We buy laboratory equipment by open tender for a group of public water utilities. Their laboratories measure pH cup by cup, by hand, and need an automated sample handling workstation that takes cups from trays, measures them and puts them back.

1. Quantity: 150 a year. Middle price class: cost counts, but downtime counts more.
2. At least 100 cups waiting, and four measured at once, each stirred, then drained and its electrode rinsed.
3. Cups in use: glass, 40 mm across, 100 mm high, 100 ml, neck 32 mm, mouth 29 mm. Payload 0.3 kg. Stir bars are 12 x 4.5 mm.
4. Electrodes in use: digital, 12 mm shaft. Operators change them without tools.
5. Changing the cup at a station, from the end of one reading to the start of the next, takes at most 90 s, draining and rinsing aside.
6. Operators fill the trays elsewhere. A full tray weighs at most 7 kg. The machine identifies trays and cups itself.
7. It stands on a bench 1,500 x 600 mm, under a shelf at 1,100 mm, and weighs at most 65 kg dry.
8. Supply is 24 V DC, 350 W, from an external adapter, with no mains inside. USB to the computer; 6 x 4 mm tube for rinse water and waste.
9. People work beside it without a guard. Vertical motions press a clamped hand with at most 140 N (ISO/TS 15066), and the hand can be freed without tools after a stop. One failed stop contact must not keep the drives live. A power cut drops nothing.
10. Spills must not reach the electrics, and leaks are reported.
11. Pumps and boards at the stations can be reached without unplugging outside leads or hoses.
12. The maker has an ordinary instrument shop: assembly, machining and sheet metal in house, with suppliers for castings, mouldings, printed parts, extrusions, forming, springs, coating and circuit boards.

---

**What the brief fixes**

A full cup weighs about 150 g, so 0.3 kg leaves room for heavier ones. The harder demands are a hundred cups on a 1,500 mm bench and vertical axes that may touch people. The worst load on the arm is therefore a hand clamped under the gripper: 140 N at full reach.

**Where the arm stands**

Cups stand on a 60 x 59 mm pitch, four across and eight deep, in modules 238 mm wide and 480 mm deep. A full tray then weighs 32 x 0.15 = 4.8 kg plus about 1 kg of plastic. Three such trays hold 96 cups, too few, so a fourth module is needed, with the measuring tower at the right-hand end.

A gantry would need a bridge over the whole field and a rail where the trays are lifted out. A jointed arm on one column leaves the front open. Behind the modules, its 190 mm turntable would make the machine 670 mm deep, against a 600 mm bench. So the column takes the rear half of a module, which keeps a half tray of 16 cups: 112 in all. In the third module, the farthest cup is 670 mm away. In the second, the farthest station would be 766 mm away.

Links of 350 and 325 mm reach 675 mm. Folded to 156°, they come in to 142 mm, and the nearest cup is at 150 mm.

**A lift that may press on a hand**

Hand, forearm, first link and carriage come to an estimated 4.8 kg, or 50 N with the payload. A 0.32 N m stepper on a 20 mm lead gives 2π x 0.32 x 0.9 / 0.020 = 90 N, and 94 N at the 1.77 A that the other drive boards allow. Pressing down with the weight of arm and payload, that would be 144 N before friction in the guides, just over the limit. So a larger shunt caps the lift at 1.5 A: 90 x 1.5 / 1.7 + 50 = 129 N. The motor's share of 79 N still raises the 50 N. A 10 mm lead would double that share.

The ball screw runs back under load, so a spring-applied brake of 0.25 N m holds 87 N. After a stop, a hand pushes the arm up with about 135 N, or with 48 N while it presses a button under the first link, which releases the brake.

Four rail blocks guide the carriage on an extruded spine. Two 5 mm cheeks pass through 9 mm gaps beside the light strip and carry the first link. They are the arm's weakest section: 140 N x 0.64 m over two plates 28 mm high, less their holes, gives about 90 N/mm², roughly a third of the yield of 6061-T6.

**Turning, folding and the wrist**

- **Column:** two belts, 16:40 and 20:80, give 10:1. The 1.2 N m motor yields about 10 N m. The stretched arm has about 0.8 kg m², so the rated 5 N m reaches 60°/s in under 0.2 s. A crossed roller bearing takes the tilting moment, and its 80 mm bore takes a hollow hub for the cable.
- **Elbow:** the beam is 31 mm high, which leaves room only for a 20 mm motor with a 6 mm encoder. Its 0.14 N m goes through 20:1, for a 2 N m peak. Two bearings 33 mm apart carry 140 x 0.325 / 0.033 = 1.4 kN, against 4.55 kN static.
- **Wrist:** the same motor through 5:1, for a 0.6 N m peak.

The encoders are incremental, so every axis homes at power-up.

**Holding glass when the power fails**

A spring shuts the jaws and an actuator only opens them. The spring gives 1.05 N/mm x 27 mm = 28 N, about 10 N a jaw after friction in the 45° slots. Each jaw's vee puts 6.5 N on each of two rubber pads. Four pads at a friction of 0.5 hold 13 N, against 3 N of payload. The cup's rim lies above the pads as a second catch. The sliders need their PTFE coating and grease, since the slots would lock above a friction of 0.4.

**Four heads over four wells**

Stations lie 116 mm apart, which fits four 88 mm heads into the depth. Electrode and suction lance enter the 29 mm mouth together, and the stir bar turns clear of the lance. A carried cup passes 13.5 mm over the deck, and the forearm passes 13.5 mm under a raised lance. That sets a working stroke of 321 mm.

Each head rides on a lead-screw motor with 8 mm lead, at 40 mm/s: 8 s each way. A 2 mm lead at the same motor speed would take 64 s of the 90 s for both trips. The 8 mm screw stalls at 120 N at the current cap, 125 N with the head's weight, and a finger can lift the head. The lance is soft PTFE tube and bends aside on a hand.

**Water low, boards high**

The deck's wells drain into a pan that empties through the rear wall, and a leak sensor lies on the dry floor below. A second one is welded by its ears into the pan's sump, since both are polypropylene, on which glue doesn't hold. There, water has to stand 4.5 mm deep before it reaches the drain's mouth. Inside the tower, every hose barb lies at 308 mm or lower, and the station boards begin at 398 mm. But the tubes to the heads rise past these boards on their way to the chains, so one that splits could wet them; a shield for the boards has yet to be designed. Power and USB sockets sit under the pan. Sockets and hose ports are on a fixed rear panel, so the side cover comes off free. The stop button's lead leaves at the machine's left end.

**Processes at 150 sets a year**

- **Shells, trays, link covers and deck** are injection-moulded. They need bosses, screw wells and pegs that formed sheet can't give. Walls draft 1°, and seams where the mould halves shut lean 3°.
- **Column and tower skins** are bent, coated aluminium sheet. At half a metre tall they would need deep moulds.
- **Frames** are laser-cut, bent galvanised steel with pressed-in nuts.
- **Link beams, carriage and idler blocks** are milled 6061. The spine and head carriages start as extrusions.
- **Shafts** are turned stainless steel, and the probe heads are turned acetal.

Motors, rails, screws, belts, bearings, pumps, stirrers, chains and scanner are bought.

**Cables that turn and hang**

The arm's bus rises through the hub and spine, hangs in a loop of 38 mm radius beside the carriage, and crosses the elbow through a slip ring. A loose cable there would have to follow 312° of turn. Each head's lead and two tubes run in a chain of 100 mm radius.

**Building and opening it**

The third module is built first, with the turn drive, then the tower. The other modules are set down on dowelled joining plates and screwed from above. Shells, column, arm and trays follow. The arm's dowels have puller threads, so it comes off its cheeks from outside, but its leads are unplugged inside the column.

**Check against the brief**

The folded path and the shields for the station boards and the turn drive aren't yet in the model that follows, and hold up its release.

- **Capacity:** met, 112 cups and four stations.
- **Stirring, draining, rinsing:** each station has a stirrer and two pumps. To be tested; the lance ends 2.5 mm over the cup's floor, so about 3 ml stays behind. Whether that counts as drained is a question for the buyer, still open.
- **Cups and 0.3 kg:** met, with only 5 mm of reach to spare at the farthest cup.
- **Electrode change:** met; it rests in the head on its stop sleeve.
- **Cup change in 90 s:** about 45 s at rated speeds, before accelerations and the folding past the front. To be tested.
- **Full tray:** met, about 5.8 kg.
- **Identification:** a tag in each tray and a code scanner on the deck. To be tested.
- **Bench and shelf:** met by the standing machine, about 1,290 x 500 mm, and 955 mm over the chains with the heads up, but missed by the moving arm, which can swing past the bench's front edge. The controller must fold it on its way past the front, away from people; path and homing have to be worked out.
- **Mass:** estimated at 55 kg. To be weighed.
- **Supply:** met except at the drip pan's drain: 7 A x 24 V = 168 W at most, with no mains inside. USB and both tube ports are on the rear panel. The drip pan's drain needs an 8 mm hose of its own. The buyer must be asked whether that suits.
- **Clamped hand:** not yet shown. The sums give 125 N at the heads and 129 N at the lift, against 140 N, but rest on estimated masses and on friction in the screws. Both forces must be measured, and the current caps lowered if either is over the limit.
- **Sideways motions:** not shown to be safe without a guard. The arm's blow and the nip between its folding links have to be worked out to ISO/TS 15066.
- **Freeing a hand:** to be tested. A finger lifts a head, but the braked lift takes a hard push of about 135 N, and a little more at the end of the stretched arm. So a button under the first link, close to the column, where the free hand lifts clear of the folding forearm, releases the brake from the electronics' supply, leaving 135 - 87 = 48 N. How the arm sinks without that hand is to be tested.
- **Stop contacts:** two relays in series, each on its own contact. To be tested.
- **Power cut:** met for arm and cup, by brake and gripper spring. The heads rest on their motors' detent alone, which is to be tested.
- **Spills and leaks:** not yet met. The station boards need a shield against a split tube. The collar under the turntable stands only 3 mm high, so it stops splashes, not a flood; the turntable leaves only 3 mm above it, so the turn drive's electrics below must be shielded. A leak into the pan would drain off without wetting the sensor on the floor, hence the second one in the sump. Below the drain's mouth the sump holds 1,700 mm² x 4.5 mm, less sensor and nut, or about 5 ml, so a larger leak stands round the sensor before it drains. Whether drips set it off is to be tested, and it stays wet until the sump has dried.
- **Service access:** met, six screws.
- **Cost:** not costed. Fifteen moulds for 150 sets a year are the main risk.
- **Downtime:** not estimated. The lives of belts, pump tubes, slip ring and flexing cables must be worked out before release.

design.py (build123d, millimetres) builds the pieces and their assembly, and ends with product, the parts list, where each made piece names the folder of its shop programs. Its other words: bodies: what moves as one, the first standing still; joins: how the copies of a body hold; joints: a tree, each at 0 in the pose drawn; stops: copies that meet at the end of a range; loops: pins that close a linkage; couples: gears, screws, belts and cables; followers: pushed along until they touch; springs: their two ends; cables: drawn only; order: each copy with the way it comes from, and how far; show: about six seconds of the product at work; beside: lies by the product; yearly: how many are made in a year; spec: the ratings, loads, sizes and flows of such a product; drives: what moves each axis; tools: tool points with their payload; tolerances: datums, sizes and fits that matter, by piece. Part 1 of 6:

FILE: design.py
"""Cup-handling analysis robot: four tray modules, a SCARA arm on a turning column, and a tower with four probe heads."""

import math
from collections import defaultdict
from contextlib import contextmanager

from build123d import *


# ---- Mouldings and sheet
WALL, THIN_WALL, DRAFT = 3, 2.5, 1
INNER_R = 1.2  # where a moulding's wall meets its roof or floor
SHUT_OFF = 3  # the lean of an open edge along which cavity and core shut on each other
SHEET, THICK_SHEET, PLATE = 1.5, 2, 3
CLEAR = {3: 3.4, 4: 4.5, 5: 5.5, 6: 6.6}  # clearance holes by thread
COUNTERBORE = {3: 6.5, 4: 8, 5: 9.5, 6: 11}
PITCH = {2.5: 0.45, 3: 0.5, 4: 0.7, 5: 0.8, 6: 1}
CLINCH_HOLE = {3: 4.2, 4: 5.4}
PRESS, SLIP = 0.02, 0.02  # a dowel's hole is so much under or over its size
LEAD_IN, CENTRE_HOLE = 0.5, 1.8
SEAM = 0.2  # between two mouldings that butt

# ---- Tray modules: origin under the module's middle
MODULE_PITCH, MODULE_W, DEPTH, MODULE_R = 240, 238, 480, 20
MODULE_X = [k * MODULE_PITCH for k in (-2, -1, 0, 1)]  # the third carries the arm
FOOT_H, PLINTH_TOP, SHELL_TOP = 10, 40, 98
PLINTH_EDGE, SHELL_EDGE = 7, 2.5
PLINTH_WALL, LIP_H, LIP_PLAY, REBATE_IN = 3.5, 2.5, 0.8, 1.5  # the plinth's lip stands in the shell's rebate, with that play on each side for the shrinkage of both
FRAME_Z = 16  # underside of the steel frames
FRAME_TOP = FRAME_Z + SHEET
FRAME_X, FRAME_Y, FRAME_RIM = 112, 226, 20
FOOT_X, FOOT_Y = 97, 216
JOIN_Y, JOIN_DOWEL_Y = 130, 105  # screws and dowels of the joining plates
JOIN_DOWEL_HOLE, JOIN_DOWEL_SLOT = 5.05, (7, 5.2)  # a frame takes the front dowel in a reamed hole, and the rear one in a slot
SHELL_SCREWS, SHELL_SEAT, PLINTH_POST = (85, 175), 91.5, 81.5  # the shells are screwed down from above, under the trays
BOSS_H, BOSS_D, PILOT_35, PILOT_29 = 12, 7.5, 2.7, 2.3  # bosses and pilot holes for tapping screws
WELL_D = 13  # mouth of a moulded screw well
NOTCH_Y, NOTCH_W, NOTCH_TOP = -20, 32, 62  # cable way from module to module
PEG_D, PEG_H, PEG_SEAT, PEG_TIP = 11, 6, 1.5, 4.6  # pegs that locate a tray, and find it from 3 mm aside
TRAY_BOARD_AT, TRAY_BOARD_Z, TRAY_COIL_AT = (50, -118), 86, (-60, -118)
STOP_STATION_AT = (-645, 380)  # it stands on the bench, wherever the operator works
MAIN_BOARD_AT, TURN_BOARD_AT, STANDOFF_H = (0, -150), (0, -72), 8
FACET_H, FACET_W, FACET_FOOT_W = 18, 106, 74  # the slope that carries the power button
PANEL_HOLE = 16.2

# ---- Trays and cups
CUP_PITCH_X, CUP_PITCH_Y, CUP_COLUMNS, FULL_ROWS, HALF_ROWS = 60, 59, 4, 8, 4
TRAY_RIM = 8  # a tray is this much longer than its rows
TRAY_SKIRT, TRAY_TOP, TRAY_PAN_TOP = 103, 166, 119
GRIP_NOTCH_W, GRIP_NOTCH_TOP_W, GRIP_NOTCH_TOP = 108, 80, 115
FINGER_ROOM_W, FINGER_ROOM_DEEP = 92, 20  # behind each grip notch, round the feet of two cups
HAND_NOTCH_TOP = 150  # the half tray's rear notch, which is reached from above
TRAY_GATE_Y, GATE_RELIEF = CUP_PITCH_Y, (10, 0.8)  # the stub of a tray's gate stands in a relief of the shell, that wide and deep
SCOOP_X, SCOOP_DEEP, SCOOP_LOW, SCOOP_HIGH = -55, 3.5, 126, 150
POCKET_D, POCKET_MOUTH = 41, 43
CUP_D, CUP_H, CUP_NECK = 40, 100, 32
CUP_Z = SHELL_TOP + THIN_WALL

# ---- Column turn: origin on the column's axis
AXIS_Y = 385  # from the front of the modules
HUMP_FRONT, HUMP_IN, HUMP_TOP, HUMP_SEAM = 7, 4, 166, 6
RIM_D, RIM_TOP, HUMP_SCREW = 170, 170, (97, 20)
HAND_WELL_W, HAND_WELL_Y, HAND_WELL_FLOOR = 96, 44, 128  # in the hump, for the hand that takes the half tray's rear end
RING_BORE, RING_D, RING_H, RING_TRACK = 80, 165, 22, 124  # crossed roller bearing 80 x 165 x 22
RING_INNER_PCD, RING_OUTER_PCD, RING_HOLES, RING_Z = 97, 148, 10, 140
ROBOT_PLATE_X, ROBOT_PLATE_Y, ROBOT_PLATE_Z = (-108, 108), (-131, 85), (130, 142)
POSTS = [(x, y) for x in (-97, 97) for y in (-123, 55)]
POST_D, POST_THREAD = 16, 14
HUB_FLANGE_D, HUB_FLANGE_T, HUB_D, HUB_SEAT_D, HUB_BORE, HUB_BOLT_R = 108, 6, 80, 56, 50, 32.5
TURN_RANGE, TURN_PIN, TURN_PIN_Z, TURN_STOP_R, TURN_STOP_ANGLE = 112, (8, 60), 125, 77, 121
TURN_STOP_TUBE, TURN_STOP_H, TURN_STOP_D, TURN_STOP_LIP = (4.3, 8), 10, 15, 0.5  # a steel tube in a bonded sleeve, which the pin meets from the side
DRIVE_PLATE_X, DRIVE_PLATE_Y, DRIVE_PLATE_Z = (-72, 106), (-114, -54), (54, 60)
HANGERS = [(x, y) for x in (-64, 98) for y in (-103, -63)]
TURN_SENSOR_X = 87
TABLE_D, TABLE_SKIRT, TABLE_UNDER, TABLE_TOP = 190, 168, 172, 180

# ---- Belts: tooth form (pitch, width, pitch line to land, back, tooth depth, pulley face, flange, hub), then teeth of both pulleys and of the belt
GT2 = dict(name="GT2", pitch=2, width=6, land=0.254, back=0.38, tooth=0.7, face=7, flange=0.8, hub=4)
GT3 = dict(name="3GT", pitch=3, width=9, land=0.381, back=0.8, tooth=1.15, face=10.3, flange=1.2, hub=5)
BELTS = {"Turn motor belt": (GT3, 16, 40, 68), "Turn belt": (GT3, 20, 80, 110), "Elbow motor belt": (GT2, 16, 80, 116),
         "Elbow belt": (GT2, 20, 80, 180), "Wrist belt": (GT2, 16, 80, 140)}
PULLEY_BOSS = 2  # stands on a bearing's inner ring
# tooth form, teeth, bore, hub diameter (0: the set screw lies between the teeth), boss diameter (0: none), set screw length (0: it is bolted on)
PULLEYS = {"Turn motor pulley": (GT3, 16, 6.35, 16, 0, 4), "Turn idler wheel": (GT3, 40, 8, 22, 0, 4), "Turn idler pinion": (GT3, 20, 8, 18, 11, 4),
           "Turn pulley": (GT3, 80, HUB_SEAT_D, 76, 0, 0), "Arm motor pulley": (GT2, 16, 5, 13, 0, 4), "Elbow idler wheel": (GT2, 80, 8, 0, 0, 8),
           "Elbow idler pinion": (GT2, 20, 8, 16, 11, 4), "Joint pulley": (GT2, 80, 25, 0, 28.5, 8)}
IDLER_W, IDLER_L, IDLER_H, IDLER_LUG, IDLER_SCREW_Y, ADJUST = 26, 50, 16, 8, 19, 3
IDLER_SHAFT_D, IDLER_COLLAR_D = 8, 11
FLAT, FLAT_L, JOINT_FLAT, JOINT_FLAT_L = 0.5, 6, 0.8, 12  # every set screw bears on a flat
TWO_SCREWS = ("Turn idler wheel", "Turn idler pinion")  # 2.5 N m: two set screws at a right angle
BEARINGS = {"698": (8, 19, 6, 11.5), "6805": (25, 37, 7, 28.8), "6905": (25, 42, 9, 30.3), "7000": (10, 26, 8, 16.4)}  # bore, outside, width, inner ring's outside
TIGHT_SEAT = {kind: BEARINGS[kind][1] - PRESS for kind in ("698", "6805", "6905")}  # N7

# ---- Motors: side, length, hole pitch, pilot, pilot height, shaft, shaft length (NEMA 23 and 17 faces)
TURN_MOTOR = (56.4, 56, 47.14, 38.1, 1.6, 6.35, 21)
LIFT_MOTOR = (42.3, 38, 31, 22, 2, 5, 20)
ARM_MOTOR = (42.3, 20, 31, 22, 2, 5, 15)
HEAD_MOTOR = (42.3, 34, 31, 22, 2, 8, 394)
ENCODER_H, BRAKE_H = 6, 25
MOTOR_HOLES = (15.5, 15.5)

# ---- Column and lift
COLUMN_W, COLUMN_D, COLUMN_R, COVER_TOP, COLUMN_TOP = 136, 120, 18, 659, 668
COVER_GROOVE, COVER_SEAM_Y = 2, 30
WINDOW_W, WINDOW_Z = 66, (192, 520)
EMBLEM_TOP, EMBLEM_BAR, EMBLEM_STEM, EMBLEM_LOW = 648, (66, 6), 28, 568
STRIP_W, STRIP_Y, STRIP_Z, LIGHT_W, LIGHT_Z = 48, -55, (177, 536), 13, (305, 501)
CAP_LOW, CAP_SCREW_X, CAP_SCREW_Z = 650.5, 35, 654.5
SPINE_X, SPINE_Y, SPINE_CHANNEL, SPINE_TOP = 54, (20, 58.5), 12, 525
SPINE_SCREWS, SPINE_DOWELS, PORT_D = [(20, 26.5), (47, 50)], [(20, 51)], 4.2  # each on both sides
REAR_SCREW_X, REAR_SCREW_Z = 33, (230, 480)
RAIL_L, RAIL_W, RAIL_H, RAIL_PITCH, RAIL_HOLES, RAIL_SEAT = 344, 15, 10, 40, 9, 5.5  # miniature rail 15
BLOCK_L, BLOCK_W, BLOCK_H, BLOCK_HOLES = 42.1, 32, 16, (10, 12.5)
LIFT_RAIL_X, LIFT_BLOCK_Z = 42, 21.4
LIFT_RANGE = (-220, 30)
CARRIAGE_X, CARRIAGE_T, CARRIAGE_Z = 59, 8, (405, 490)
NUT_BOSS_X, NUT_BOSS_FRONT, NUT_BOSS_Z = 26, -43, (443, 473)
SCREW_Y, SCREW_D, SCREW_LEAD, NUT_D, NUT_PCD, NUT_FLANGE = -25, 12, 20, 24, 32, 10  # ball screw 12 x 20
TOP_PLATE_T, BEARING_BOSS, BEARING_Z = 12, (72, 44), (528, 544)
MOUNT_Z, MOUNT_FOOT, MOUNT_SCREW_X = (545, 584), 6, 30
COUPLING_Z, COUPLING_SCREW_Z = (552, 576), (557, 571)
TOP_SCREW_Z, SIDE_SCREW_Y, STRIP_SCREW_X = 531, (-25, 15), 18
BUSH_AT, BUSH_D, LIFT_BOARD_Y, LIFT_SENSOR = (-55, -14), 14, 24, (-42, -6)
LOOP_X, LOOP_R, LOOP_FLOOR, LOOP_GRIP_D = 62.5, 38, 188, 12  # the cables hang beside spine and carriage; at the lift's low end, down to that height
LOOP_TIE, LOOP_BRACKET_Z, LOOP_BRACKET_SCREWS = 60, (3, 23), [(49, 8), (49, 18)]  # in the first link's frame
BUFFER_SINK = 5
CHEEK_T, CHEEK_X, CHEEK_Z = 5, (7, 112), (3, 31)  # in the first link's frame
CHEEK_SCREWS, CHEEK_DOWELS = [(14, 22), (36, 22), (84, 22), (104, 22)], [(13, 10), (37, 10), (82, 10), (106, 10)]  # two of each at each end

# ---- Links: x runs outward from the link's inner axis, z from its underside
UPPER_L, FORE_L, LINK_W, LINK_H, LINK_GAP = 350, 325, 86, 49, 2
UPPER_Z, UPPER_ROOT, ROOT_R, LINK_EDGE = 440, 61.5, 20, 3
FOREARM_ANGLE, JAW_ANGLE, ELBOW_RANGE, WRIST_RANGE = 23, -35, 156, 180  # angles from the product's +x
ELBOW_BEND = 90 + FOREARM_ANGLE
COVER_WALL, BEAM_IN, UPPER_BEAM_H, FORE_BEAM_H, FLOOR = 2.2, 3.2, 31, 19, 3
POCKET_Y, PULLEY_ROOM, UPPER_FLOOR = 28.5, 30, 12
COVER_SCREW_Y, UPPER_COVER_X, ELBOW_CAP_X, FORE_COVER_X = 33.5, (122, 280), (0, 38), (58, 282)
FORE_SEAM = 48  # clear of the first link, so that the forearm's cover lifts off with the elbow straight
JOINT_SHAFT_D, JOINT_BORE, JOINT_COLLAR_D, WRIST_STACK = 25, 16, 29, 19
ELBOW_SHOULDER_Z, ELBOW_SEAT_Z = -22, 20  # the elbow's bearings reach from there to there, down into the forearm's cap
ELBOW_HOUSING_D, ELBOW_HOUSING_FLANGE, ELBOW_HOUSING_Z, ELBOW_HOUSING_SCREW_R = 50, 70, (4, 9), 29.5
SLIP_RING_ARM = 34
ELBOW_FLANGE_D, ELBOW_FLANGE_T, ELBOW_PILOT, ELBOW_SCREWS = 48, 4, 24, (13.5, 13.5)
FLAG_R, SENSOR_R, SENSOR_SCREW = 21.5, 24, 10
STOP_SCREWS = [(34, -8), (34, 8)]
BRAKE_BUTTON_X, BRAKE_POCKET = 84, 26  # under the first link, out of the folded forearm's way; the pocket lets a socket onto its nut
MOTOR_PLATE, MOTOR_PLATE_SCREWS, WRIST_PLATE_Z, WRIST_SENSOR_Z = (50, 76), (17, 33), 17, 14
SLEEVE_D, SLEEVE_BORE, SLEEVE_X = 6.4, 5.4, (53, 82)  # guards the cables on each cheek, through the column's slit
CLIP_W, CLIP_T, CLIP_REACH = 8, 1.2, 8  # P-clips: width, band, and from the cable to the screw
SLEEVE_CLIP_X, WHEEL_CLIPS = 76, [(201, 34, -1), (260, 26, 1)]  # before and behind the idler's wheel: the cable's place, and the screw outside or inside it
BUS, MOTOR_LEAD, SIGNAL, CORE, PUMP_CORE = 5, 3, 2, 2.5, 1.2  # diameters of the cables
FORE_BOARD_X, FORE_BOARD_Z = 125, 9
BRIDGE_SCREW_Y, ACTUATOR_EAR, ACTUATOR_NOSE, ACTUATOR_NOSE_L = 34.5, 17.5, 10, 18

# ---- Wrist and gripper: origin on the wrist axis, at the forearm's underside
HOUSING_D, HOUSING_H, HOUSING_BORE, HOUSING_SPIGOT, HOUSING_SCREW_R = 56, 50, 40, 41, 24.5
BODY_D, BODY_Z, BODY_SCREW_Y = 36, (-70, -38), 12.5
SLIDER_X, SLIDER_T, SLIDER_TOP, SLIDER_GAP, TAB_X, TAB_LOW = (-18, 16.5), 6, -50.5, 1.5, 9, -84
GRIP_STROKE, PIN_Z, PLUNGER_D, PLUNGER_TOP, CAM_SLOT = 12, -54.3, 8, 1.5, 3.1
MAGNET, MAGNET_Z, JAW_SENSOR = (12, 6, 3), -2, (2, 4, 6)  # a ring on the plunger, and the Hall sensor that reads its height
SPRING_Z, SPRING_D, SPRING_WIRE, SPRING_COILS, SPRING_FREE = (-35, -5), 13.2, 1.2, 10, 53  # shuts the jaws: 28 N on a cup, 37 N open
FINGER_Z, FINGER_VEE_TOP, FINGER_T, FINGER_SCREW_Z = (-104, -72.5), -92, 5, (-75.5, -81.5)
FINGER_X, FINGER_W, FINGER_GROOVE = 15, 20, (6.05, -87)  # a groove in the finger takes the slider's tab: its width and its low end
VEE_ANGLE, VEE_R, PAD = 40, 15, (8, 10, 2)

# ---- Tower: origin under its middle
TOWER_X, TOWER_W, TOWER_R, PANEL_TOP, TOWER_TOP = 524, 326, 12, 648, 668
TOWER_FOOT_X = 141
FACE_X, SEAM_X, SKIRT_TOP, RETURN_Y = -22, 51, 170, 208
PLUG_X, PLUG_Z, PLUG_D, PLUG_HOLE = (-122, -17), 112, 48, 44
STATION_X, STATION_PITCH = -68, 116
STATION_Y = [(k - 1.5) * STATION_PITCH for k in range(4)]
DECK_X, DECK_Z, SEAT_D, SEAT_FLOOR, PARK_X, PARK_D, PARK_DEEP = (-159.5, -22.5), (165, 202), 84, 140, -135, 32, 30
DECK_SCREW_X, DECK_SEAM = (-146, -32), (1.5, 0.5)  # four screws round each station; the seams between the stations: width and depth
BASIN_X, BASIN_Y, BASIN_DEEP = (-134, -42), 214, 2  # the deck's sunk middle, from which spills run into the wells
WELL_FLOOR, WELL_UNDER, WELL_DRAIN, WELL_DRAIN_R = (139, 138), 136, 5, 34.5  # a well's floor falls from its middle to four drains
SEAT_RIBS, SEAT_RIB_R, SEAT_RIB_T, SEAT_RIB_TOP = 6, (12, 26), 1.8, 144  # they centre a cup and hold it off that floor
DECK_RAIL_Z, DECK_RAIL_WEB, DECK_RAIL_TAB = (146, 180), 9.5, 7  # the web's height, and how far web and tabs reach from the screws
SEAL_H, SEAL_LEG, SEAL_SQUEEZE = 1.5, 4.5, 0.5  # between deck and wrap: over the wrap's edge, under it, and against the deck
STIRRER_EAR, STIRRER_Z, SCANNER_AT, SCANNER_SCREW = 35, 128, (-64, 229), 14
WEB_Y, FLANGE_W, FLANGE_SCREW_Y, ROOF_Z = 229, 20, 218, 646
FLOOR_SCREW_X, ROOF_SCREW_X, CAP_WELLS = (-110, 110), (10, 115), [(60, -116), (60, 116)]
SIDE_SCREW_Z, FACE_SCREW_Z, SKIRT_SCREW_Z = (80, 340, 610), (285, 610), 85
LIFT_PLATE_X, LIFT_PLATE_Z, LIFT_PLATE_SCREW_Z = (31, 39), (222, 630), (240, 427, 614)
SHELF_Z, SHELF_SCREW_Z, SHELF_SCREW_Y = (247, 633), (231, 617), (-20, 20)
HEAD_RAIL_L, HEAD_RAIL_HOLES = 380, 10
LEAD_AT, LEAD, LEAD_NUT_PCD, HEAD_BUFFER_X, HEAD_SENSOR = (3, 32), 8, 16, 6, (-18, 613)  # Tr8 x 8, four starts
HEAD_Z, HEAD_TRAVEL, HEAD_WORK = (337, 463, 333, 346), (248, 574), (250, 571)  # as they stand, from buffer to buffer, and measuring and raised
BATTEN_Z, GREASE_HOLE = (201, 210), (6, 285)  # the row of screws at the lift face's foot; a hole before each lead screw: size and height
SLOT_W, SLOT_Z, FACE_SEAM_Z, HEAD_SEAM = 9, (255, 625), (206, 640), (-1, 0.6, 0.5)  # the seam round a head: place, width and depth
HEAD_D, HEAD_FLAT_D, HEAD_LOW, HEAD_TOP, ELECTRODE_X, NOZZLE_D = 88, 64, -7, 9, -4, 6
RINSE_AT, LANCE_AT = (5, -15), (5, 9)  # the lance enters a cup's neck beside the electrode
SPRAY_D, SPRAY_BORE, SPRAY_NECK, SPRAY_GALLERY, JET_D, JET_ANGLE, JETS = 38, 25, 28, (-1, 2), 0.7, 40, 4
TUBE_D, BARB_D, TRUNK_D, TRUNK_BARB_D = 4, 3.4, 6, 5.2  # soft tube 4 x 2.5 to the stations and 6 x 4 to the ports, and the barbs that it is pushed over
HEAD_CARRIAGE_H, HEAD_CARRIAGE_T, BLADE_T, BLADE_SCREW_Z = 40, 8.5, 6, (24, 31)
BLADE_DOWEL_Z, BLOCK_SHOULDER = (18, 44), (2.5, 3)  # the bracket is dowelled to the blade, and the carriage lies against its block's side
BRACKET_SLOT = (4.2, 3.2)  # for the upper dowel; the lower one has a reamed hole
BRACKET_W, BRACKET_H, BRACKET_SCREW_X, BRACKET_SCREW_Y = 38, 50, -48, 9
CHAIN_X, CHAIN_R, CHAIN_PITCH, CHAIN_LINKS, CHAIN_H, CHAIN_W = 53, 100, 31.3, 22, 20, 38
CHAIN_END_L, CHAIN_END_SCREW, CHAIN_FIXED_Z, CHAIN_HEAD_Z = 30, 22, 679, 64
PUMP_PANEL_X, PUMP_PANEL_Z, PUMP_PANEL_SCREW = 100, (145, 610), (113, (160, 580))
PUMP_Y, PUMP_Z, PUMP_EAR, PASS_Z, STATION_BOARD_Z, CARD_Z = 27, 280, 17, 350, 430, 540
MANIFOLD_Y, MANIFOLD_Z, MANIFOLD_SCREW, MANIFOLD_BARBS = (-60, 60), 180, 44, (-30, -10, 10, 30)
PORT_NOTCH, PORT_PANEL_X, PORT_PANEL_Z, PORT_SCREW_Z = ((-108, 18), 142), (-122, 32), (41, 154), (52, 135)  # in the rear wall
INLET_AT, USB_AT, PORT_X, PORT_Z = (-90, 66), (-60, 66), (-22, 2), 128  # power and data under the drip pan, liquids over it
PAN_SIZE, PAN_MOUTH, PAN_PILLAR_AT, PAN_PILLAR, PAN_T = (300, 454), (266, 442), (143, 165), 90, 1.6  # formed from 2 mm sheet
PAN_FALL, PAN_DRAFT, SUMP_AT, SUMP_D, SUMP_Z, GROMMET_Z = 1.5, 5, (-10, 198), 26, (81, 86), 58  # its floor falls from the sides and the front to a sump
SUMP_L, SUMP_SENSOR_AT = 78, (26, 198)  # the sump reaches on from the drain, and holds the second leak sensor
LEAK_AT, LEAK_EAR, LEAK_EAR_T = (-80, 40), 20, 2.5  # on the tower's floor, which stays dry unless the drain is blocked or a leak misses the pan

# ---- Boards: size, screw holes and the places of their sockets
BOARD_T = 1.6
BOARDS = {
    "Main board": ((120, 80), [(x, y) for x in (-55, 55) for y in (-35, 35)],
                   {"supply": (50, 15), "arm bus": (-8, 33), "tower bus": (22, 33), "left trays": (-36, 33), "right tray": (51, -14),
                    "stop": (30, -33), "button": (8, -33), "usb": (-52, 10), "scanner": (-52, -14), "leak": (-16, -33), "sump": (-30, -33)}),
    "Drive board": ((110, 48), [(x, y) for x in (-50, 50) for y in (-19, 19)],
                    {"bus in": (-32, -18), "bus out": (-32, 18), "motor a": (-8, -18), "motor b": (-8, 18), "encoder a": (11, -18), "encoder b": (11, 18),
                     "home a": (27, -18), "home b": (27, 18), "brake": (39, -18), "light": (39, 18), "release": (46, 0)}),
    "Station board": ((96, 64), [(x, y) for x in (-43, 43) for y in (-27, 27)],
                      {"bus in": (-27, 26), "bus out": (27, 26), "card": (-6, 26), "encoder": (9, 26), "motor": (-28, -26), "home": (-12, -26), "rinse": (2, -26),
                       "drain": (16, -26), "stirrer": (30, -26)}),
    "Measuring card": ((72, 40), [(-31, 0), (31, 0)], {"station": (0, -14), "electrode": (0, 14)}),
    "Tray board": ((70, 56), [(-30, -22), (30, 22)], {"bus in": (-20, 22), "bus out": (18, -22), "coil": (14, 22)}),
    "Light board": ((236, 16), [(-110.5, 0), (110.5, 0)], {"feed": (-101, 0)}),
}

UP, DOWN, RIGHT, LEFT, BACK, FRONT = (0, 0, 1), (0, 0, -1), (1, 0, 0), (-1, 0, 0), (0, 1, 0), (0, -1, 0)
CUT = Mode.SUBTRACT
SLOPE, SHUT_OFF_SLOPE = math.tan(math.radians(DRAFT)), math.tan(math.radians(SHUT_OFF))


# ======================================================================== Features that many pieces share

def corners(x, y, at=(0, 0)):
    return [(at[0] + i * x, at[1] + j * y) for i in (-1, 1) for j in (-1, 1)]


def both_sides(points):
    return [(side * x, y) for x, y in points for side in (-1, 1)]


def polar(r, angle, at=(0, 0)):
    return at[0] + r * math.cos(math.radians(angle)), at[1] + r * math.sin(math.radians(angle))


def at_z(points, z):
    return [(x, y, z) for x, y in points]


def middle(span):
    return (span[0] + span[1]) / 2


def about(centre, size):
    return centre - size / 2, centre + size / 2


def facing(point, way):
    """The place at a point whose z axis points that way."""
    return Plane(origin=point, z_dir=way).location


def section_plane(axis, at):
    """The sketch plane across an axis: (y, z) across X, (x, z) across Y, (x, y) across Z."""
    return {"X": Plane.YZ.offset(at), "Y": Plane.XZ.offset(-at), "Z": Plane.XY.offset(at)}[axis]


def push(sketch, axis, span, mode=Mode.ADD):
    """Extrudes a sketch along an axis, over a span."""
    extrude(section_plane(axis, span[0]) * sketch, amount=span[1] - span[0], dir={"X": RIGHT, "Y": BACK, "Z": UP}[axis], mode=mode)


def box(us, vs, r=0):
    """A rectangle from its limits, with corners of radius r."""
    with BuildSketch(mode=Mode.PRIVATE) as plan:
        with Locations((middle(us), middle(vs))):
            RectangleRounded(us[1] - us[0], vs[1] - vs[0], r) if r else Rectangle(us[1] - us[0], vs[1] - vs[0])
    return plan.sketch


def outline(*points):
    """A polygon; a point's third number rounds that corner."""
    with BuildSketch(mode=Mode.PRIVATE) as plan:
        with BuildLine():
            Polyline(*[p[:2] for p in points], close=True)
        make_face()
        for p in points:
            if len(p) > 2:
                fillet(plan.vertices().sort_by_distance((*p[:2], 0))[0], p[2])
    return plan.sketch


def slots(points, length, width, angle=0):
    with BuildSketch(mode=Mode.PRIVATE) as plan:
        with Locations(*points):
            SlotOverall(length, width, rotation=angle)
    return plan.sketch


def block(xs, ys, zs, r=0, mode=Mode.ADD):
    push(box(xs, ys, r), "Z", zs, mode)


def rods(d, points, way, length, mode=Mode.ADD):
    with Locations(*[facing(p, way) for p in points]):
        Cylinder(d / 2, length, align=(Align.CENTER, Align.CENTER, Align.MIN), mode=mode)


def holes(d, points, way, depth):
    rods(d, points, way, depth, CUT)


def seat(d, point, way, depth):
    """A bore for a bearing or a pilot, with its lead-in."""
    holes(d, [point], way, depth)
    with Locations(facing(point, way)):
        Cone(d / 2 + LEAD_IN, d / 2, LEAD_IN, align=(Align.CENTER, Align.CENTER, Align.MIN), mode=CUT)


def centre_hole(z, toward):
    """For the tailstock, in a shaft's end."""
    with Locations(facing((0, 0, z), toward)):
        Cone(CENTRE_HOLE * math.tan(math.radians(30)), 0, CENTRE_HOLE, align=(Align.CENTER, Align.CENTER, Align.MIN), mode=CUT)


def cones(d, points, z0, z1, draft=DRAFT, mode=Mode.ADD):
    """Drafted bosses or cores, d across at z0 and narrower toward z1."""
    with Locations(*[facing(p, UP if z1 > z0 else DOWN) for p in at_z(points, z0)]):
        Cone(d / 2, d / 2 - abs(z1 - z0) * math.tan(math.radians(draft)), abs(z1 - z0), align=(Align.CENTER, Align.CENTER, Align.MIN), mode=mode)


def spin(*profile, mode=Mode.ADD):
    """Revolves a profile of (radius, z) about z."""
    revolve(Plane.XZ * outline(*profile), Axis.Z, mode=mode)


def fold(path, t, axis, span, r=None):
    """Sheet of thickness t along a mid-line, bent at the inside radius r (one thickness, if none is given)."""
    with BuildSketch(mode=Mode.PRIVATE) as section:
        with BuildLine():
            FilletPolyline(*path, radius=(r or t) + t / 2)
        trace(line_width=t)
    push(section.sketch, axis, span)


def drafted(plan, z0, z1, edge=0, draft=DRAFT):
    """A solid that has the plan at z0 and narrows toward z1, where its edge is rounded."""
    with BuildPart(mode=Mode.PRIVATE) as solid:
        face = (Plane.XY.offset(z0) * plan).face()
        face = face if face.normal_at().Z * (z1 - z0) > 0 else -face
        extrude(face, amount=abs(z1 - z0), taper=draft)
        if edge:
            fillet(solid.edges().group_by(Axis.Z)[-1 if z1 > z0 else 0], edge)
    return solid.part


def footprint(w, length, r, inset=0):
    return box(about(0, w - 2 * inset), about(0, length - 2 * inset), r - inset)


def beyond(axis, at, z):
    """The room beyond a seam across X or Y, which passes that place at the height z and leans that way as a mould's shut-off does."""
    lean = [(at + (end - z) * SHUT_OFF_SLOPE, end) for end in (-1, 200)]
    with BuildPart(mode=Mode.PRIVATE) as room:
        push(outline(*lean, (at + 500, 200), (at + 500, -1)), "Y" if axis == "X" else "X", about(0, 500))
    return room.part


def well_cores(points, z0, z1):
    """The hollows of screw wells that open at z0 and bear at z1."""
    with BuildPart(mode=Mode.PRIVATE) as cores:
        cones(WELL_D, points, z0, z1 - math.copysign(THIN_WALL, z1 - z0))
    return cores.part


def screw_wells(points, z0, z1, hole):
    cones(WELL_D + 4.4, points, z0, z1)
    add(well_cores(points, z0, z1), mode=CUT)
    holes(hole, at_z(points, z1), DOWN if z1 > z0 else UP, THIN_WALL)


def screw_bosses(points, roof, height, d=BOSS_D, pilot=PILOT_35):
    """Bosses for tapping screws that hang under a roof."""
    cones(d, points, roof, roof - height, 0.5)
    cones(pilot + 0.1, points, roof - height, roof, 0.5, CUT)


def pulley_radius(form, teeth):
    return teeth * form["pitch"] / (2 * math.pi)


def pulley_half(form):
    return form["face"] / 2 + form["flange"]


def belt_centres(name):
    """The distance between the axes at which the belt is taut."""
    form, n1, n2, teeth = BELTS[name]
    r1, r2, centres = pulley_radius(form, n1), pulley_radius(form, n2), 100
    for _ in range(30):
        lean = math.asin((r1 - r2) / centres)
        centres = (teeth * form["pitch"] - r1 * (math.pi + 2 * lean) - r2 * (math.pi - 2 * lean)) / (2 * math.cos(lean))
    return centres


def board_holes(name, at=(0, 0)):
    return [(at[0] + x, at[1] + y) for x, y in BOARDS[name][1]]


# ---- Places that follow from the sizes
AXIS_IN_MODULE = AXIS_Y - DEPTH / 2
TURN_IDLER = (0, -belt_centres("Turn belt"))
TURN_MOTOR_AT = (belt_centres("Turn motor belt"), TURN_IDLER[1])
TURN_BELT_Z = DRIVE_PLATE_Z[1] + IDLER_H + PULLEY_BOSS + pulley_half(GT3)
TURN_MOTOR_BELT_Z = DRIVE_PLATE_Z[0] - 1 - pulley_half(GT3)
TURN_STOPS = [polar(TURN_STOP_R, 90 + side * TURN_STOP_ANGLE) for side in (-1, 1)]
OUTER_RING_SCREWS = [polar(RING_OUTER_PCD / 2, k * 360 / RING_HOLES) for k in range(RING_HOLES)]
INNER_RING_SCREWS = [polar(RING_INNER_PCD / 2, 90 + k * 360 / RING_HOLES) for k in range(RING_HOLES)]
TABLE_SCREWS = [INNER_RING_SCREWS[k] for k in (0, 3, 4, 6, 7)]  # clear of rails and spine, so that the column comes off whole
HUB_SCREWS = [p for p in INNER_RING_SCREWS if p not in TABLE_SCREWS]
HUB_BOLTS = [polar(HUB_BOLT_R, 45 + 90 * k) for k in range(4)]
RAIL_STEPS, HEAD_RAIL_STEPS = ([(k - (count - 1) / 2) * RAIL_PITCH for k in range(count)] for count in (RAIL_HOLES, HEAD_RAIL_HOLES))
LIFT_RAIL_Z = middle((TABLE_TOP, SPINE_TOP))
CARRIAGE_Y = (SPINE_Y[0] - BLOCK_H - CARRIAGE_T, SPINE_Y[0] - BLOCK_H)
LIFT_BLOCKS = corners(LIFT_RAIL_X, LIFT_BLOCK_Z, (0, middle(CARRIAGE_Z)))
LIFT_BLOCK_SCREWS = [p for at in LIFT_BLOCKS for p in corners(*BLOCK_HOLES[::-1], at)]
NUT_SCREWS = [polar(NUT_PCD / 2, 45 + 90 * k, (0, SCREW_Y)) for k in range(4)]
CHEEK_Y = NUT_BOSS_X + CHEEK_T / 2
# The first link's clips, each as (what it grips, x, y, the side of its screw): both sleeves, the bus on +y and the home sensor's lead on -y
ARM_CLIPS = [(d, x, side * y, side * way) for side, lead_d in ((1, BUS), (-1, SIGNAL))
             for d, (x, y, way) in [(SLEEVE_D, (SLEEVE_CLIP_X, CHEEK_Y, -1)), *[(lead_d, clip) for clip in WHEEL_CLIPS]]]
CLIP_SCREWS = [(x, y + way * CLIP_REACH) for _, x, y, way in ARM_CLIPS]
TOP_PLATE_TOP = SPINE_TOP + TOP_PLATE_T
LIGHT_BOARD_Z = middle(LIGHT_Z) - 0.5
ELBOW_IDLER_X = UPPER_L - belt_centres("Elbow belt")
ELBOW_MOTOR_X = ELBOW_IDLER_X - belt_centres("Elbow motor belt")
WRIST_MOTOR_X = FORE_L - belt_centres("Wrist belt")
ELBOW_HOUSING_SCREWS = [polar(ELBOW_HOUSING_SCREW_R, 45 + 90 * k) for k in range(4)]
ELBOW_BELT_Z = ELBOW_SEAT_Z + PULLEY_BOSS + pulley_half(GT2)
ELBOW_MOTOR_BELT_Z = UPPER_BEAM_H + ARM_MOTOR[4] + 0.3 + GT2["hub"] + pulley_half(GT2)
WRIST_BELT_Z = FLOOR + PULLEY_BOSS + pulley_half(GT2)
HOUSING_SCREWS = [polar(HOUSING_SCREW_R, 120 * k) for k in range(3)]
SLIDER_Y = SLIDER_GAP + 0.05 + SLIDER_T / 2
SLIDER_FACES = [[(TAB_X + SLIDER_X[1]) / 2, SLIDER_Y + side * SLIDER_T / 2, TAB_LOW + SLIDER_T] for side in (-1, 1)]
TOWER_HALF = TOWER_W / 2
BRACKET_X = CHAIN_X - CHAIN_R + CHAIN_H / 2
ANCHOR_X = CHAIN_X + CHAIN_R - CHAIN_H / 2
HEAD_RAIL_Z = middle(SHELF_Z)
PUMPS = [(y + side * PUMP_Y, PUMP_Z) for y in STATION_Y for side in (-1, 1)]
PUMP_SCREWS = [(y + side * PUMP_EAR, z + side * PUMP_EAR) for y, z in PUMPS for side in (-1, 1)]
MANIFOLD_SCREWS = [(y + side * MANIFOLD_SCREW, MANIFOLD_Z) for y in MANIFOLD_Y for side in (-1, 1)]
PANEL_STANDOFFS = [p for y in STATION_Y for p in board_holes("Station board", (y, STATION_BOARD_Z)) + board_holes("Measuring card", (y, CARD_Z))]
FRAME_STANDOFFS = board_holes("Main board", MAIN_BOARD_AT) + board_holes("Drive board", TURN_BOARD_AT)
MODULE_FEET, MODULE_JOINS, MODULE_DOWELS = (corners(FOOT_X, y) for y in (FOOT_Y, JOIN_Y, JOIN_DOWEL_Y))
TOWER_FEET = corners(TOWER_FOOT_X, FOOT_Y - 20)
TOWER_JOINS, TOWER_DOWELS = ([(-TOWER_FOOT_X, -y), (-TOWER_FOOT_X, y)] for y in (JOIN_Y, JOIN_DOWEL_Y))
FLOOR_SCREWS = [(x, side * FLANGE_SCREW_Y) for x in FLOOR_SCREW_X for side in (-1, 1)]
ROOF_SCREWS = [(x, side * FLANGE_SCREW_Y) for x in ROOF_SCREW_X for side in (-1, 1)]
STATION_SCREW_Y = [y + side * (FLANGE_SCREW_Y - STATION_Y[-1]) for y in STATION_Y for side in (-1, 1)]
INNER_SCREW_Y, END_SCREW_Y = STATION_SCREW_Y[1:-1], (-FLANGE_SCREW_Y, FLANGE_SCREW_Y)
STATION_SEAMS = [y + STATION_PITCH / 2 for y in STATION_Y[:-1]]
FACE_SCREWS = [(side * FLANGE_SCREW_Y, z) for z in FACE_SCREW_Z for side in (-1, 1)]
SIDE_SCREWS = [(side * FLANGE_SCREW_Y, z) for z in SIDE_SCREW_Z for side in (-1, 1)]
SKIRT_SCREWS = [(side * FLANGE_SCREW_Y, SKIRT_SCREW_Z) for side in (-1, 1)]
ANCHOR_SCREWS = [(y + side * BRACKET_SCREW_Y, CHAIN_FIXED_Z - CHAIN_END_SCREW) for y in STATION_Y for side in (-1, 1)]
STIRRER_SCREWS = [(STATION_X, y + side * STIRRER_EAR) for y in STATION_Y for side in (-1, 1)]
SCANNER_SCREWS = [(SCANNER_AT[0] + side * SCANNER_SCREW, SCANNER_AT[1]) for side in (-1, 1)]


# ======================================================================== Tray modules

def plinth_skin(w, r):
    return drafted(footprint(w, DEPTH, r), PLINTH_TOP, FOOT_H, PLINTH_EDGE)


def plinth_pan(w, r, pads, dowels):
    """A plinth's pan, with its lip and the pads on which the steel frame lies."""
    with BuildPart(mode=Mode.PRIVATE) as pan:
        add(plinth_skin(w, r))
        add(drafted(footprint(w, DEPTH, r, PLINTH_WALL), PLINTH_TOP, FOOT_H + WALL, PLINTH_EDGE - WALL), mode=CUT)
        push(footprint(w, DEPTH, r, REBATE_IN + LIP_PLAY) - footprint(w, DEPTH, r, PLINTH_WALL), "Z", (PLINTH_TOP, PLINTH_TOP + LIP_H))
        cones(10.5, pads, FOOT_H + WALL, FRAME_Z)
        holes(CLEAR[4], at_z(pads, FOOT_H), UP, FRAME_Z)
        holes(CLEAR[6], at_z(dowels, FOOT_H), UP, WALL)
    return pan.part


def make_plinth():
    with BuildPart() as plinth:
        add(plinth_pan(MODULE_W, MODULE_R, MODULE_FEET + MODULE_JOINS, MODULE_DOWELS))
        posts = corners(*SHELL_SCREWS)  # hollow, with a boss on top for the shell's screw
        screw_wells(posts, FOOT_H, PLINTH_POST, PILOT_35 - 0.1)
        cones(BOSS_D, posts, PLINTH_POST, SHELL_SEAT, 0.5)
        cones(PILOT_35 + 0.1, posts, SHELL_SEAT, PLINTH_POST, 0.5, CUT)
    return plinth.part


def join_dowel_seats(dowels):
    """The front dowel of a joining plate sets the unit's place; the rear one lies in a slot, and only keeps it square."""
    holes(JOIN_DOWEL_HOLE, [(x, y, FRAME_Z) for x, y in dowels if y < 0], UP, SHEET)
    push(slots([(x, y) for x, y in dowels if y > 0], *JOIN_DOWEL_SLOT, 90), "Z", (FRAME_Z, FRAME_TOP), CUT)


def make_base_frame():
    x, flat = FRAME_X - SHEET / 2, FRAME_X - 2 * SHEET
    with BuildPart() as frame:
        block((-flat, flat), (-FRAME_Y, FRAME_Y), (FRAME_Z, FRAME_TOP), 6)
        fold([(-x, FRAME_Z + FRAME_RIM), (-x, FRAME_Z + SHEET / 2), (x, FRAME_Z + SHEET / 2), (x, FRAME_Z + FRAME_RIM)], SHEET, "Y", (-FRAME_Y + 10, FRAME_Y - 10))
        block((-62, 62), (0, 190), (FRAME_Z, FRAME_TOP), 12, CUT)
        holes(20, at_z(corners(*SHELL_SCREWS), FRAME_Z), UP, SHEET)
        for d, points in ((CLINCH_HOLE[4], MODULE_FEET), (CLEAR[4], MODULE_JOINS)):
            holes(d, at_z(points, FRAME_Z), UP, SHEET)
        join_dowel_seats(MODULE_DOWELS)
        holes(CLINCH_HOLE[3], at_z(FRAME_STANDOFFS, FRAME_Z), UP, SHEET)
        holes(CLEAR[5], [(x, y + AXIS_IN_MODULE, FRAME_Z) for x, y in POSTS], UP, SHEET)
    return frame.part


JOIN_X = MODULE_PITCH / 2 - FOOT_X


def make_joining_plate():
    """One unit carries it; the next is set down on its dowels and screwed to it from above."""
    with BuildPart() as plate:
        block(about(0, 2 * JOIN_X + 20), about(0, 2 * JOIN_Y + 24), (-PLATE, 0), 6)
        block((-16, 16), about(0, 2 * JOIN_DOWEL_Y - 30), (-PLATE, 0), 8, CUT)
        holes(4, at_z(corners(JOIN_X, JOIN_Y), 0), DOWN, PLATE)
        holes(5 - PRESS, at_z(corners(JOIN_X, JOIN_DOWEL_Y), 0), DOWN, PLATE)
    return plate.part


def tray_length(rows):
    return rows * CUP_PITCH_Y + TRAY_RIM


def tray_y(rows):
    """Where a tray's middle lies on its module: the fronts are flush."""
    return (tray_length(rows) - DEPTH) / 2


def tray_pegs(rows, y=0):
    return [(0, y), (0, y - (rows / 2 - 1) * CUP_PITCH_Y)]


def tray_screws(rows):
    return corners(CUP_PITCH_X, (rows / 2 - 1) * CUP_PITCH_Y)


def cup_places(rows):
    return [((i - (CUP_COLUMNS - 1) / 2) * CUP_PITCH_X, (j - (rows - 1) / 2) * CUP_PITCH_Y) for j in range(rows) for i in range(CUP_COLUMNS)]


def shell_body(rows, wall=0):
    """A shell's outside with the tray's pegs, or with a wall the room inside it."""
    with BuildPart(mode=Mode.PRIVATE) as body:
        add(drafted(footprint(MODULE_W, DEPTH, MODULE_R, wall), PLINTH_TOP, SHELL_TOP - wall, 1 if wall else SHELL_EDGE))
        pegs, shoulder = tray_pegs(rows, tray_y(rows)), PEG_D - 2 * PEG_SEAT * math.tan(math.radians(5))
        if wall:
            cones(PEG_D - 1.7 * wall, pegs, SHELL_TOP - wall, SHELL_TOP + PEG_H - wall, 10)
        else:
            cones(PEG_D, pegs, SHELL_TOP, SHELL_TOP + PEG_SEAT, 5)
            cones(shoulder, pegs, SHELL_TOP + PEG_SEAT, SHELL_TOP + PEG_H, math.degrees(math.atan2((shoulder - PEG_TIP) / 2, PEG_H - PEG_SEAT)))
            cones(GATE_RELIEF[0], [(0, tray_y(rows) + TRAY_GATE_Y)], SHELL_TOP, SHELL_TOP - GATE_RELIEF[1], 45, CUT)
    return body.part


def shell_rebate():
    push(footprint(MODULE_W, DEPTH, MODULE_R, REBATE_IN), "Z", (PLINTH_TOP, PLINTH_TOP + LIP_H + 0.2), CUT)


def cable_notch():
    y0, y1 = about(NOTCH_Y, NOTCH_W)
    return outline((y0 - 2, PLINTH_TOP - 1), (y1 + 2, PLINTH_TOP - 1), (y1, NOTCH_TOP, 6), (y0, NOTCH_TOP, 6))


def shell_fittings(screws, ribs):
    """What both shells have inside: ribs, rebate, cable notches, screw wells, and bosses for the tray board"""
    roof = SHELL_TOP - WALL
    for y in ribs:
        add(drafted(box(about(0, MODULE_W - 2 * WALL - 0.5), about(y, 1.8)), roof, roof - 8, draft=0.5))
    shell_rebate()
    push(cable_notch(), "X", about(0, MODULE_PITCH), CUT)
    screw_wells(screws, SHELL_TOP, SHELL_SEAT, 4)
    screw_bosses(tray_board_screws(), roof, roof - TRAY_BOARD_Z, 6, PILOT_29)


def tray_board_screws():
    return [(TRAY_BOARD_AT[0] + x, TRAY_BOARD_AT[1] - y) for x, y in BOARDS["Tray board"][1]]


def make_base_shell():
    with BuildPart() as shell:
        add(shell_body(FULL_ROWS))
        add(shell_body(FULL_ROWS, WALL), mode=CUT)
        shell_fittings(corners(*SHELL_SCREWS), (-60, 40, 130))
    return shell.part


FACET_Y = -DEPTH / 2 + (SHELL_TOP - FACET_H - PLINTH_TOP) * SLOPE
BUTTON_AT = Vector(0, FACET_Y + FACET_H / 2, SHELL_TOP - FACET_H / 2)
BUTTON_WAY = Vector(0, -1, 1).normalized()
HUMP_SCREWS = both_sides([(HUMP_SCREW[0], AXIS_IN_MODULE + HUMP_SCREW[1])])


FRONT_SCREWS = [p for p in corners(*SHELL_SCREWS) if p[1] < 0]


def robot_shell_body(wall=0):
    """The robot module's shell, with the slope for the button; with a wall, the room inside it."""
    with BuildPart(mode=Mode.PRIVATE) as body:
        add(shell_body(HALF_ROWS, wall))
        slope, flare = FACET_H / math.sqrt(2), (FACET_W - FACET_FOOT_W) / 2
        with BuildSketch(Plane(BUTTON_AT - BUTTON_WAY * wall, x_dir=RIGHT, z_dir=BUTTON_WAY)):
            Polygon((-FACET_FOOT_W / 2 + flare / 2 - wall, -2 * slope), (FACET_FOOT_W / 2 - flare / 2 + wall, -2 * slope),
                    (FACET_W / 2 + flare / 2 + wall, 2 * slope), (-FACET_W / 2 - flare / 2 - wall, 2 * slope), align=None)
        extrude(amount=FACET_H, taper=-5, mode=CUT)
    return body.part


def robot_shell_blank():
    """As it leaves the mould. It ends at the hump, so that it lifts off the boards and the turn's belts while the column stands."""
    with BuildPart(mode=Mode.PRIVATE) as shell:
        add(robot_shell_body())
        add(robot_shell_body(WALL), mode=CUT)
        shell_fittings(FRONT_SCREWS, (-60, 0))
        add(beyond("Y", HUMP_SEAM - SEAM, SHELL_TOP), mode=CUT)
    return shell.part


def make_robot_shell():
    with BuildPart() as shell:
        add(robot_shell_blank())
        holes(PANEL_HOLE, [BUTTON_AT + BUTTON_WAY], -BUTTON_WAY, WALL + 2)
    return shell.part


def turn_cover_body(wall=0):
    """The rear of the robot module's shell, with the hump over the turn drive; with a wall, the room inside it."""
    inset = HUMP_IN + wall
    with BuildPart(mode=Mode.PRIVATE) as body:
        add(shell_body(HALF_ROWS, wall))
        if not wall:
            add(beyond("Y", HUMP_SEAM, SHELL_TOP), mode=Mode.INTERSECT)
        add(drafted(box(about(0, MODULE_W - 2 * inset), (HUMP_FRONT + wall, DEPTH / 2 - inset), MODULE_R - inset), SHELL_TOP - wall, HUMP_TOP - wall, 0 if wall else SHELL_EDGE))
        if not wall:
            rods(RIM_D + 2 * WALL, [(0, AXIS_IN_MODULE, HUMP_TOP)], UP, RIM_TOP - HUMP_TOP - 1)
        add(drafted(box(about(0, HAND_WELL_W + 2 * wall), (-HAND_WELL_Y, HAND_WELL_Y + wall), 10 + wall), HUMP_TOP, HAND_WELL_FLOOR - wall, 3 + wall), mode=CUT)
        if wall:
            fillet(body.edges().group_by(Axis.Z)[-1], INNER_R)
    return body.part


def make_turn_cover():
    with BuildPart() as cover:
        add(turn_cover_body())
        add(turn_cover_body(WALL), mode=CUT)
        shell_rebate()
        cones(RIM_D + 0.3, [(0, AXIS_IN_MODULE)], HUMP_TOP - WALL, RIM_TOP, mode=CUT)
        screw_wells(HUMP_SCREWS, HUMP_TOP, ROBOT_PLATE_Z[1], CLEAR[4])
    return cover.part

def tray_top_body(rows, wall=0):
    """A tray's white top with the scoop at its front left corner; with a wall, the room inside it."""
    length = tray_length(rows)
    with BuildPart(mode=Mode.PRIVATE) as scoop:
        add(drafted(box((-MODULE_W, SCOOP_X + wall), (-length, MODULE_R - length / 2 - 2 + wall)), TRAY_TOP + 1, SCOOP_LOW - 10))
        push(outline((-MODULE_PITCH / 2, SCOOP_LOW - 3 - wall), (SCOOP_X + wall - 0.5, SCOOP_HIGH - wall, 8), (SCOOP_X + wall + 0.5, TRAY_TOP + 1), (-MODULE_PITCH / 2, TRAY_TOP + 1)),
             "Y", (-length, 0), Mode.INTERSECT)
        add(drafted(footprint(MODULE_W, length, MODULE_R, SCOOP_DEEP + wall), TRAY_SKIRT, TRAY_TOP + 2), mode=CUT)
    with BuildPart(mode=Mode.PRIVATE) as body:
        add(drafted(footprint(MODULE_W, length, MODULE_R, wall), TRAY_SKIRT, TRAY_TOP - wall, INNER_R if wall else 2))
        add(scoop.part, mode=CUT)
    return body.part


def cup_pockets(rows):
    with BuildPart(mode=Mode.PRIVATE) as pockets:
        cones(POCKET_MOUTH, cup_places(rows), TRAY_TOP, TRAY_TOP - WALL, math.degrees(math.atan2((POCKET_MOUTH - POCKET_D) / 2, WALL)))
    return pockets.part


TRAY_BOSS_Z = TRAY_TOP - WALL - BOSS_H


def grip_notch(top):
    return outline((-GRIP_NOTCH_W / 2, TRAY_SKIRT), (GRIP_NOTCH_W / 2, TRAY_SKIRT), (GRIP_NOTCH_TOP_W / 2, top, 8), (-GRIP_NOTCH_TOP_W / 2, top, 8))


def tray_top(rows, rear_notch_top):
    with BuildPart() as top:
        add(tray_top_body(rows))
        add(tray_top_body(rows, WALL), mode=CUT)
        push(grip_notch(GRIP_NOTCH_TOP), "Y", (-DEPTH, 0), CUT)
        push(grip_notch(rear_notch_top), "Y", (0, DEPTH), CUT)
        add(cup_pockets(rows), mode=CUT)
        screw_bosses(tray_screws(rows), TRAY_TOP - WALL, BOSS_H)
    return top.part


TRAY_PAN_IN = WALL + 0.5


def finger_rooms(rows, wall=0):
    """The hollows behind the grip notches, grown by a wall."""
    end, spread = tray_length(rows) / 2, 2 * (TRAY_PAN_TOP - SHELL_TOP) * SLOPE
    with BuildPart(mode=Mode.PRIVATE) as rooms:
        for side in (-1, 1):
            add(drafted(box(about(0, FINGER_ROOM_W + 2 * wall), about(side * end, 2 * (FINGER_ROOM_DEEP + wall))), SHELL_TOP, TRAY_PAN_TOP))
        cones(POCKET_D + 1 + 2 * (THIN_WALL - wall) + spread, [p for p in cup_places(rows) if abs(p[0]) < CUP_PITCH_X], TRAY_PAN_TOP, SHELL_TOP, mode=CUT)
    return rooms.part


def tray_bottom_skin(rows):
    with BuildPart(mode=Mode.PRIVATE) as skin:
        add(drafted(footprint(MODULE_W, tray_length(rows), MODULE_R, TRAY_PAN_IN), TRAY_PAN_TOP, SHELL_TOP, 1.5))
        add(finger_rooms(rows), mode=CUT)
    return skin.part


def peg_sockets(rows):
    with BuildPart(mode=Mode.PRIVATE) as sockets:
        cones(PEG_D + 0.3, tray_pegs(rows), SHELL_TOP, SHELL_TOP + PEG_H + 0.5, 5)
    return sockets.part


def tray_bottom_room(rows):
    with BuildPart(mode=Mode.PRIVATE) as room:
        add(drafted(footprint(MODULE_W, tray_length(rows), MODULE_R, TRAY_PAN_IN + THIN_WALL), TRAY_PAN_TOP, CUP_Z))
        add(finger_rooms(rows, THIN_WALL), mode=CUT)
        fillet(room.edges().group_by(Axis.Z)[0], INNER_R)
    return room.part


def tray_bottom(rows):
    with BuildPart() as bottom:
        add(tray_bottom_skin(rows))
        add(tray_bottom_room(rows), mode=CUT)
        rods(POCKET_D + 3, at_z(cup_places(rows), CUP_Z), UP, 2.5)  # a ring centres each cup's foot
        holes(POCKET_D, at_z(cup_places(rows), CUP_Z), UP, 2.5)
        cones(PEG_D + 5, tray_pegs(rows), CUP_Z, CUP_Z + PEG_H + 0.5, 5)
        add(peg_sockets(rows), mode=CUT)
        screw_wells(tray_screws(rows), SHELL_TOP, TRAY_BOSS_Z, 4)
    return bottom.part


def make_tray_top():
    return tray_top(FULL_ROWS, GRIP_NOTCH_TOP)


def make_half_tray_top():
    return tray_top(HALF_ROWS, HAND_NOTCH_TOP)


def make_tray_bottom():
    return tray_bottom(FULL_ROWS)


def make_half_tray_bottom():
    return tray_bottom(HALF_ROWS)


# ======================================================================== Column turn

def make_post():
    length, r = ROBOT_PLATE_Z[0] - FRAME_TOP, POST_D / 2
    with BuildPart() as post:
        spin((0, 0), (r - 0.5, 0), (r, 0.5), (r, length - 0.5), (r - 0.5, length), (0, length))
        holes(5, [(0, 0, 0)], UP, POST_THREAD)
        holes(5, [(0, 0, length)], DOWN, POST_THREAD)
    return post.part


def make_robot_plate():
    z0, z1 = ROBOT_PLATE_Z
    with BuildPart() as plate:
        block(ROBOT_PLATE_X, ROBOT_PLATE_Y, ROBOT_PLATE_Z, 14)
        block(about(0, HAND_WELL_W + 2 * (WALL + 2)), (-DEPTH, HAND_WELL_Y + WALL + 2 - AXIS_IN_MODULE), ROBOT_PLATE_Z, 15, CUT)  # round the hump's hand well
        holes(RING_TRACK + 10, [(0, 0, z1)], DOWN, z1 - z0)
        seat(RING_D + 0.06, (0, 0, z1), DOWN, z1 - RING_Z)  # pilot of the crossed roller bearing
        holes(5, at_z(OUTER_RING_SCREWS + HANGERS, z0), UP, z1 - z0)
        holes(4, at_z(TURN_STOPS + both_sides([HUMP_SCREW]), z0), UP, z1 - z0)
        holes(3, [(TURN_SENSOR_X + SENSOR_SCREW, 0, z0)], UP, z1 - z0)
        holes(CLEAR[5], at_z(POSTS, z0), UP, z1 - z0)
    return plate.part


HUB_LOW = TURN_BELT_Z - pulley_half(GT3)
HUB_SHOULDER = TURN_BELT_Z + pulley_half(GT3) + GT3["hub"]


def make_hub():
    bore, neck, pilot, under = HUB_BORE / 2, HUB_SEAT_D / 2 - 0.01, RING_BORE / 2 - 0.01, RING_Z - HUB_FLANGE_T
    with BuildPart() as hub:
        spin((bore + 1, HUB_LOW), (neck - 0.5, HUB_LOW), (neck, HUB_LOW + 0.5), (neck, HUB_SHOULDER), (HUB_D / 2, HUB_SHOULDER), (HUB_D / 2, under),
             (HUB_FLANGE_D / 2, under), (HUB_FLANGE_D / 2, RING_Z), (pilot, RING_Z), (pilot, RING_Z + 3.5), (pilot - 0.5, RING_Z + 4),
             (pilot - 4, RING_Z + 4), (bore, under - 3), (bore, HUB_LOW + 1))
        holes(CLEAR[5], at_z(HUB_SCREWS, under), UP, HUB_FLANGE_T)
        holes(4, at_z(HUB_BOLTS, HUB_SHOULDER), UP, 11)
        holes(TURN_PIN[0] - PRESS, [(0, bore - 1, TURN_PIN_Z)], BACK, HUB_D)
    return hub.part


def idler_screws(at):
    return [(at[0], at[1] + side * IDLER_SCREW_Y) for side in (-1, 1)]


def make_drive_plate():
    t = DRIVE_PLATE_Z[1] - DRIVE_PLATE_Z[0]
    with BuildPart() as plate:
        block(DRIVE_PLATE_X, DRIVE_PLATE_Y, DRIVE_PLATE_Z, 6)
        holes(TURN_MOTOR[3] + 0.1, at_z([TURN_MOTOR_AT], DRIVE_PLATE_Z[0]), UP, t)  # NEMA 23 face
        holes(4, at_z(corners(TURN_MOTOR[2] / 2, TURN_MOTOR[2] / 2, TURN_MOTOR_AT) + idler_screws(TURN_IDLER), DRIVE_PLATE_Z[0]), UP, t)
        push(slots([TURN_IDLER], 16 + ADJUST, 16), "Z", DRIVE_PLATE_Z, CUT)
        push(slots(HANGERS, CLEAR[5] + ADJUST, CLEAR[5], 90), "Z", DRIVE_PLATE_Z, CUT)
    return plate.part


def make_idler_block():
    _, outside, width, _ = BEARINGS["698"]
    with BuildPart() as idler:
        block(about(0, IDLER_W), about(0, IDLER_L), (0, IDLER_LUG), 5)
        rods(IDLER_W - 1, [(0, 0, 0)], UP, IDLER_H)
        holes(outside - 2.5, [(0, 0, 0)], UP, IDLER_H)
        seat(TIGHT_SEAT["698"], (0, 0, 0), UP, width)
        seat(TIGHT_SEAT["698"], (0, 0, IDLER_H), DOWN, width)
        push(slots(idler_screws((0, 0)), CLEAR[4] + ADJUST, CLEAR[4]), "Z", (0, IDLER_LUG), CUT)
    return idler.part


def make_turn_idler_shaft():
    """z = 0 bears on the lower bearing."""
    r, top = IDLER_SHAFT_D / 2, HUB_SHOULDER - DRIVE_PLATE_Z[1]
    collar = TURN_MOTOR_BELT_Z + pulley_half(GT3) - DRIVE_PLATE_Z[1]
    low = collar - 2 * pulley_half(GT3) - GT3["hub"]
    with BuildPart() as shaft:
        spin((0, low), (r - 0.5, low), (r, low + 0.5), (r, collar), (IDLER_COLLAR_D / 2, collar), (IDLER_COLLAR_D / 2, 0), (r, 0), (r, top - 0.5), (r - 0.5, top), (0, top))
        for zs in ((low, low + FLAT_L), (top - FLAT_L, top)):
            block((r - FLAT, r), (-r, r), zs, 0, CUT)
            block((-r, r), (r - FLAT, r), zs, 0, CUT)
        centre_hole(top, DOWN)
    return shaft.part


ELBOW_IDLER_Z = ELBOW_SEAT_Z - IDLER_H
ELBOW_IDLER_TOP = ELBOW_MOTOR_BELT_Z + pulley_half(GT2) - ELBOW_IDLER_Z
ELBOW_IDLER_FLATS = (ELBOW_BELT_Z + pulley_half(GT2) + GT2["hub"] / 2 - ELBOW_IDLER_Z - FLAT_L / 2, ELBOW_IDLER_TOP)  # under both pulleys
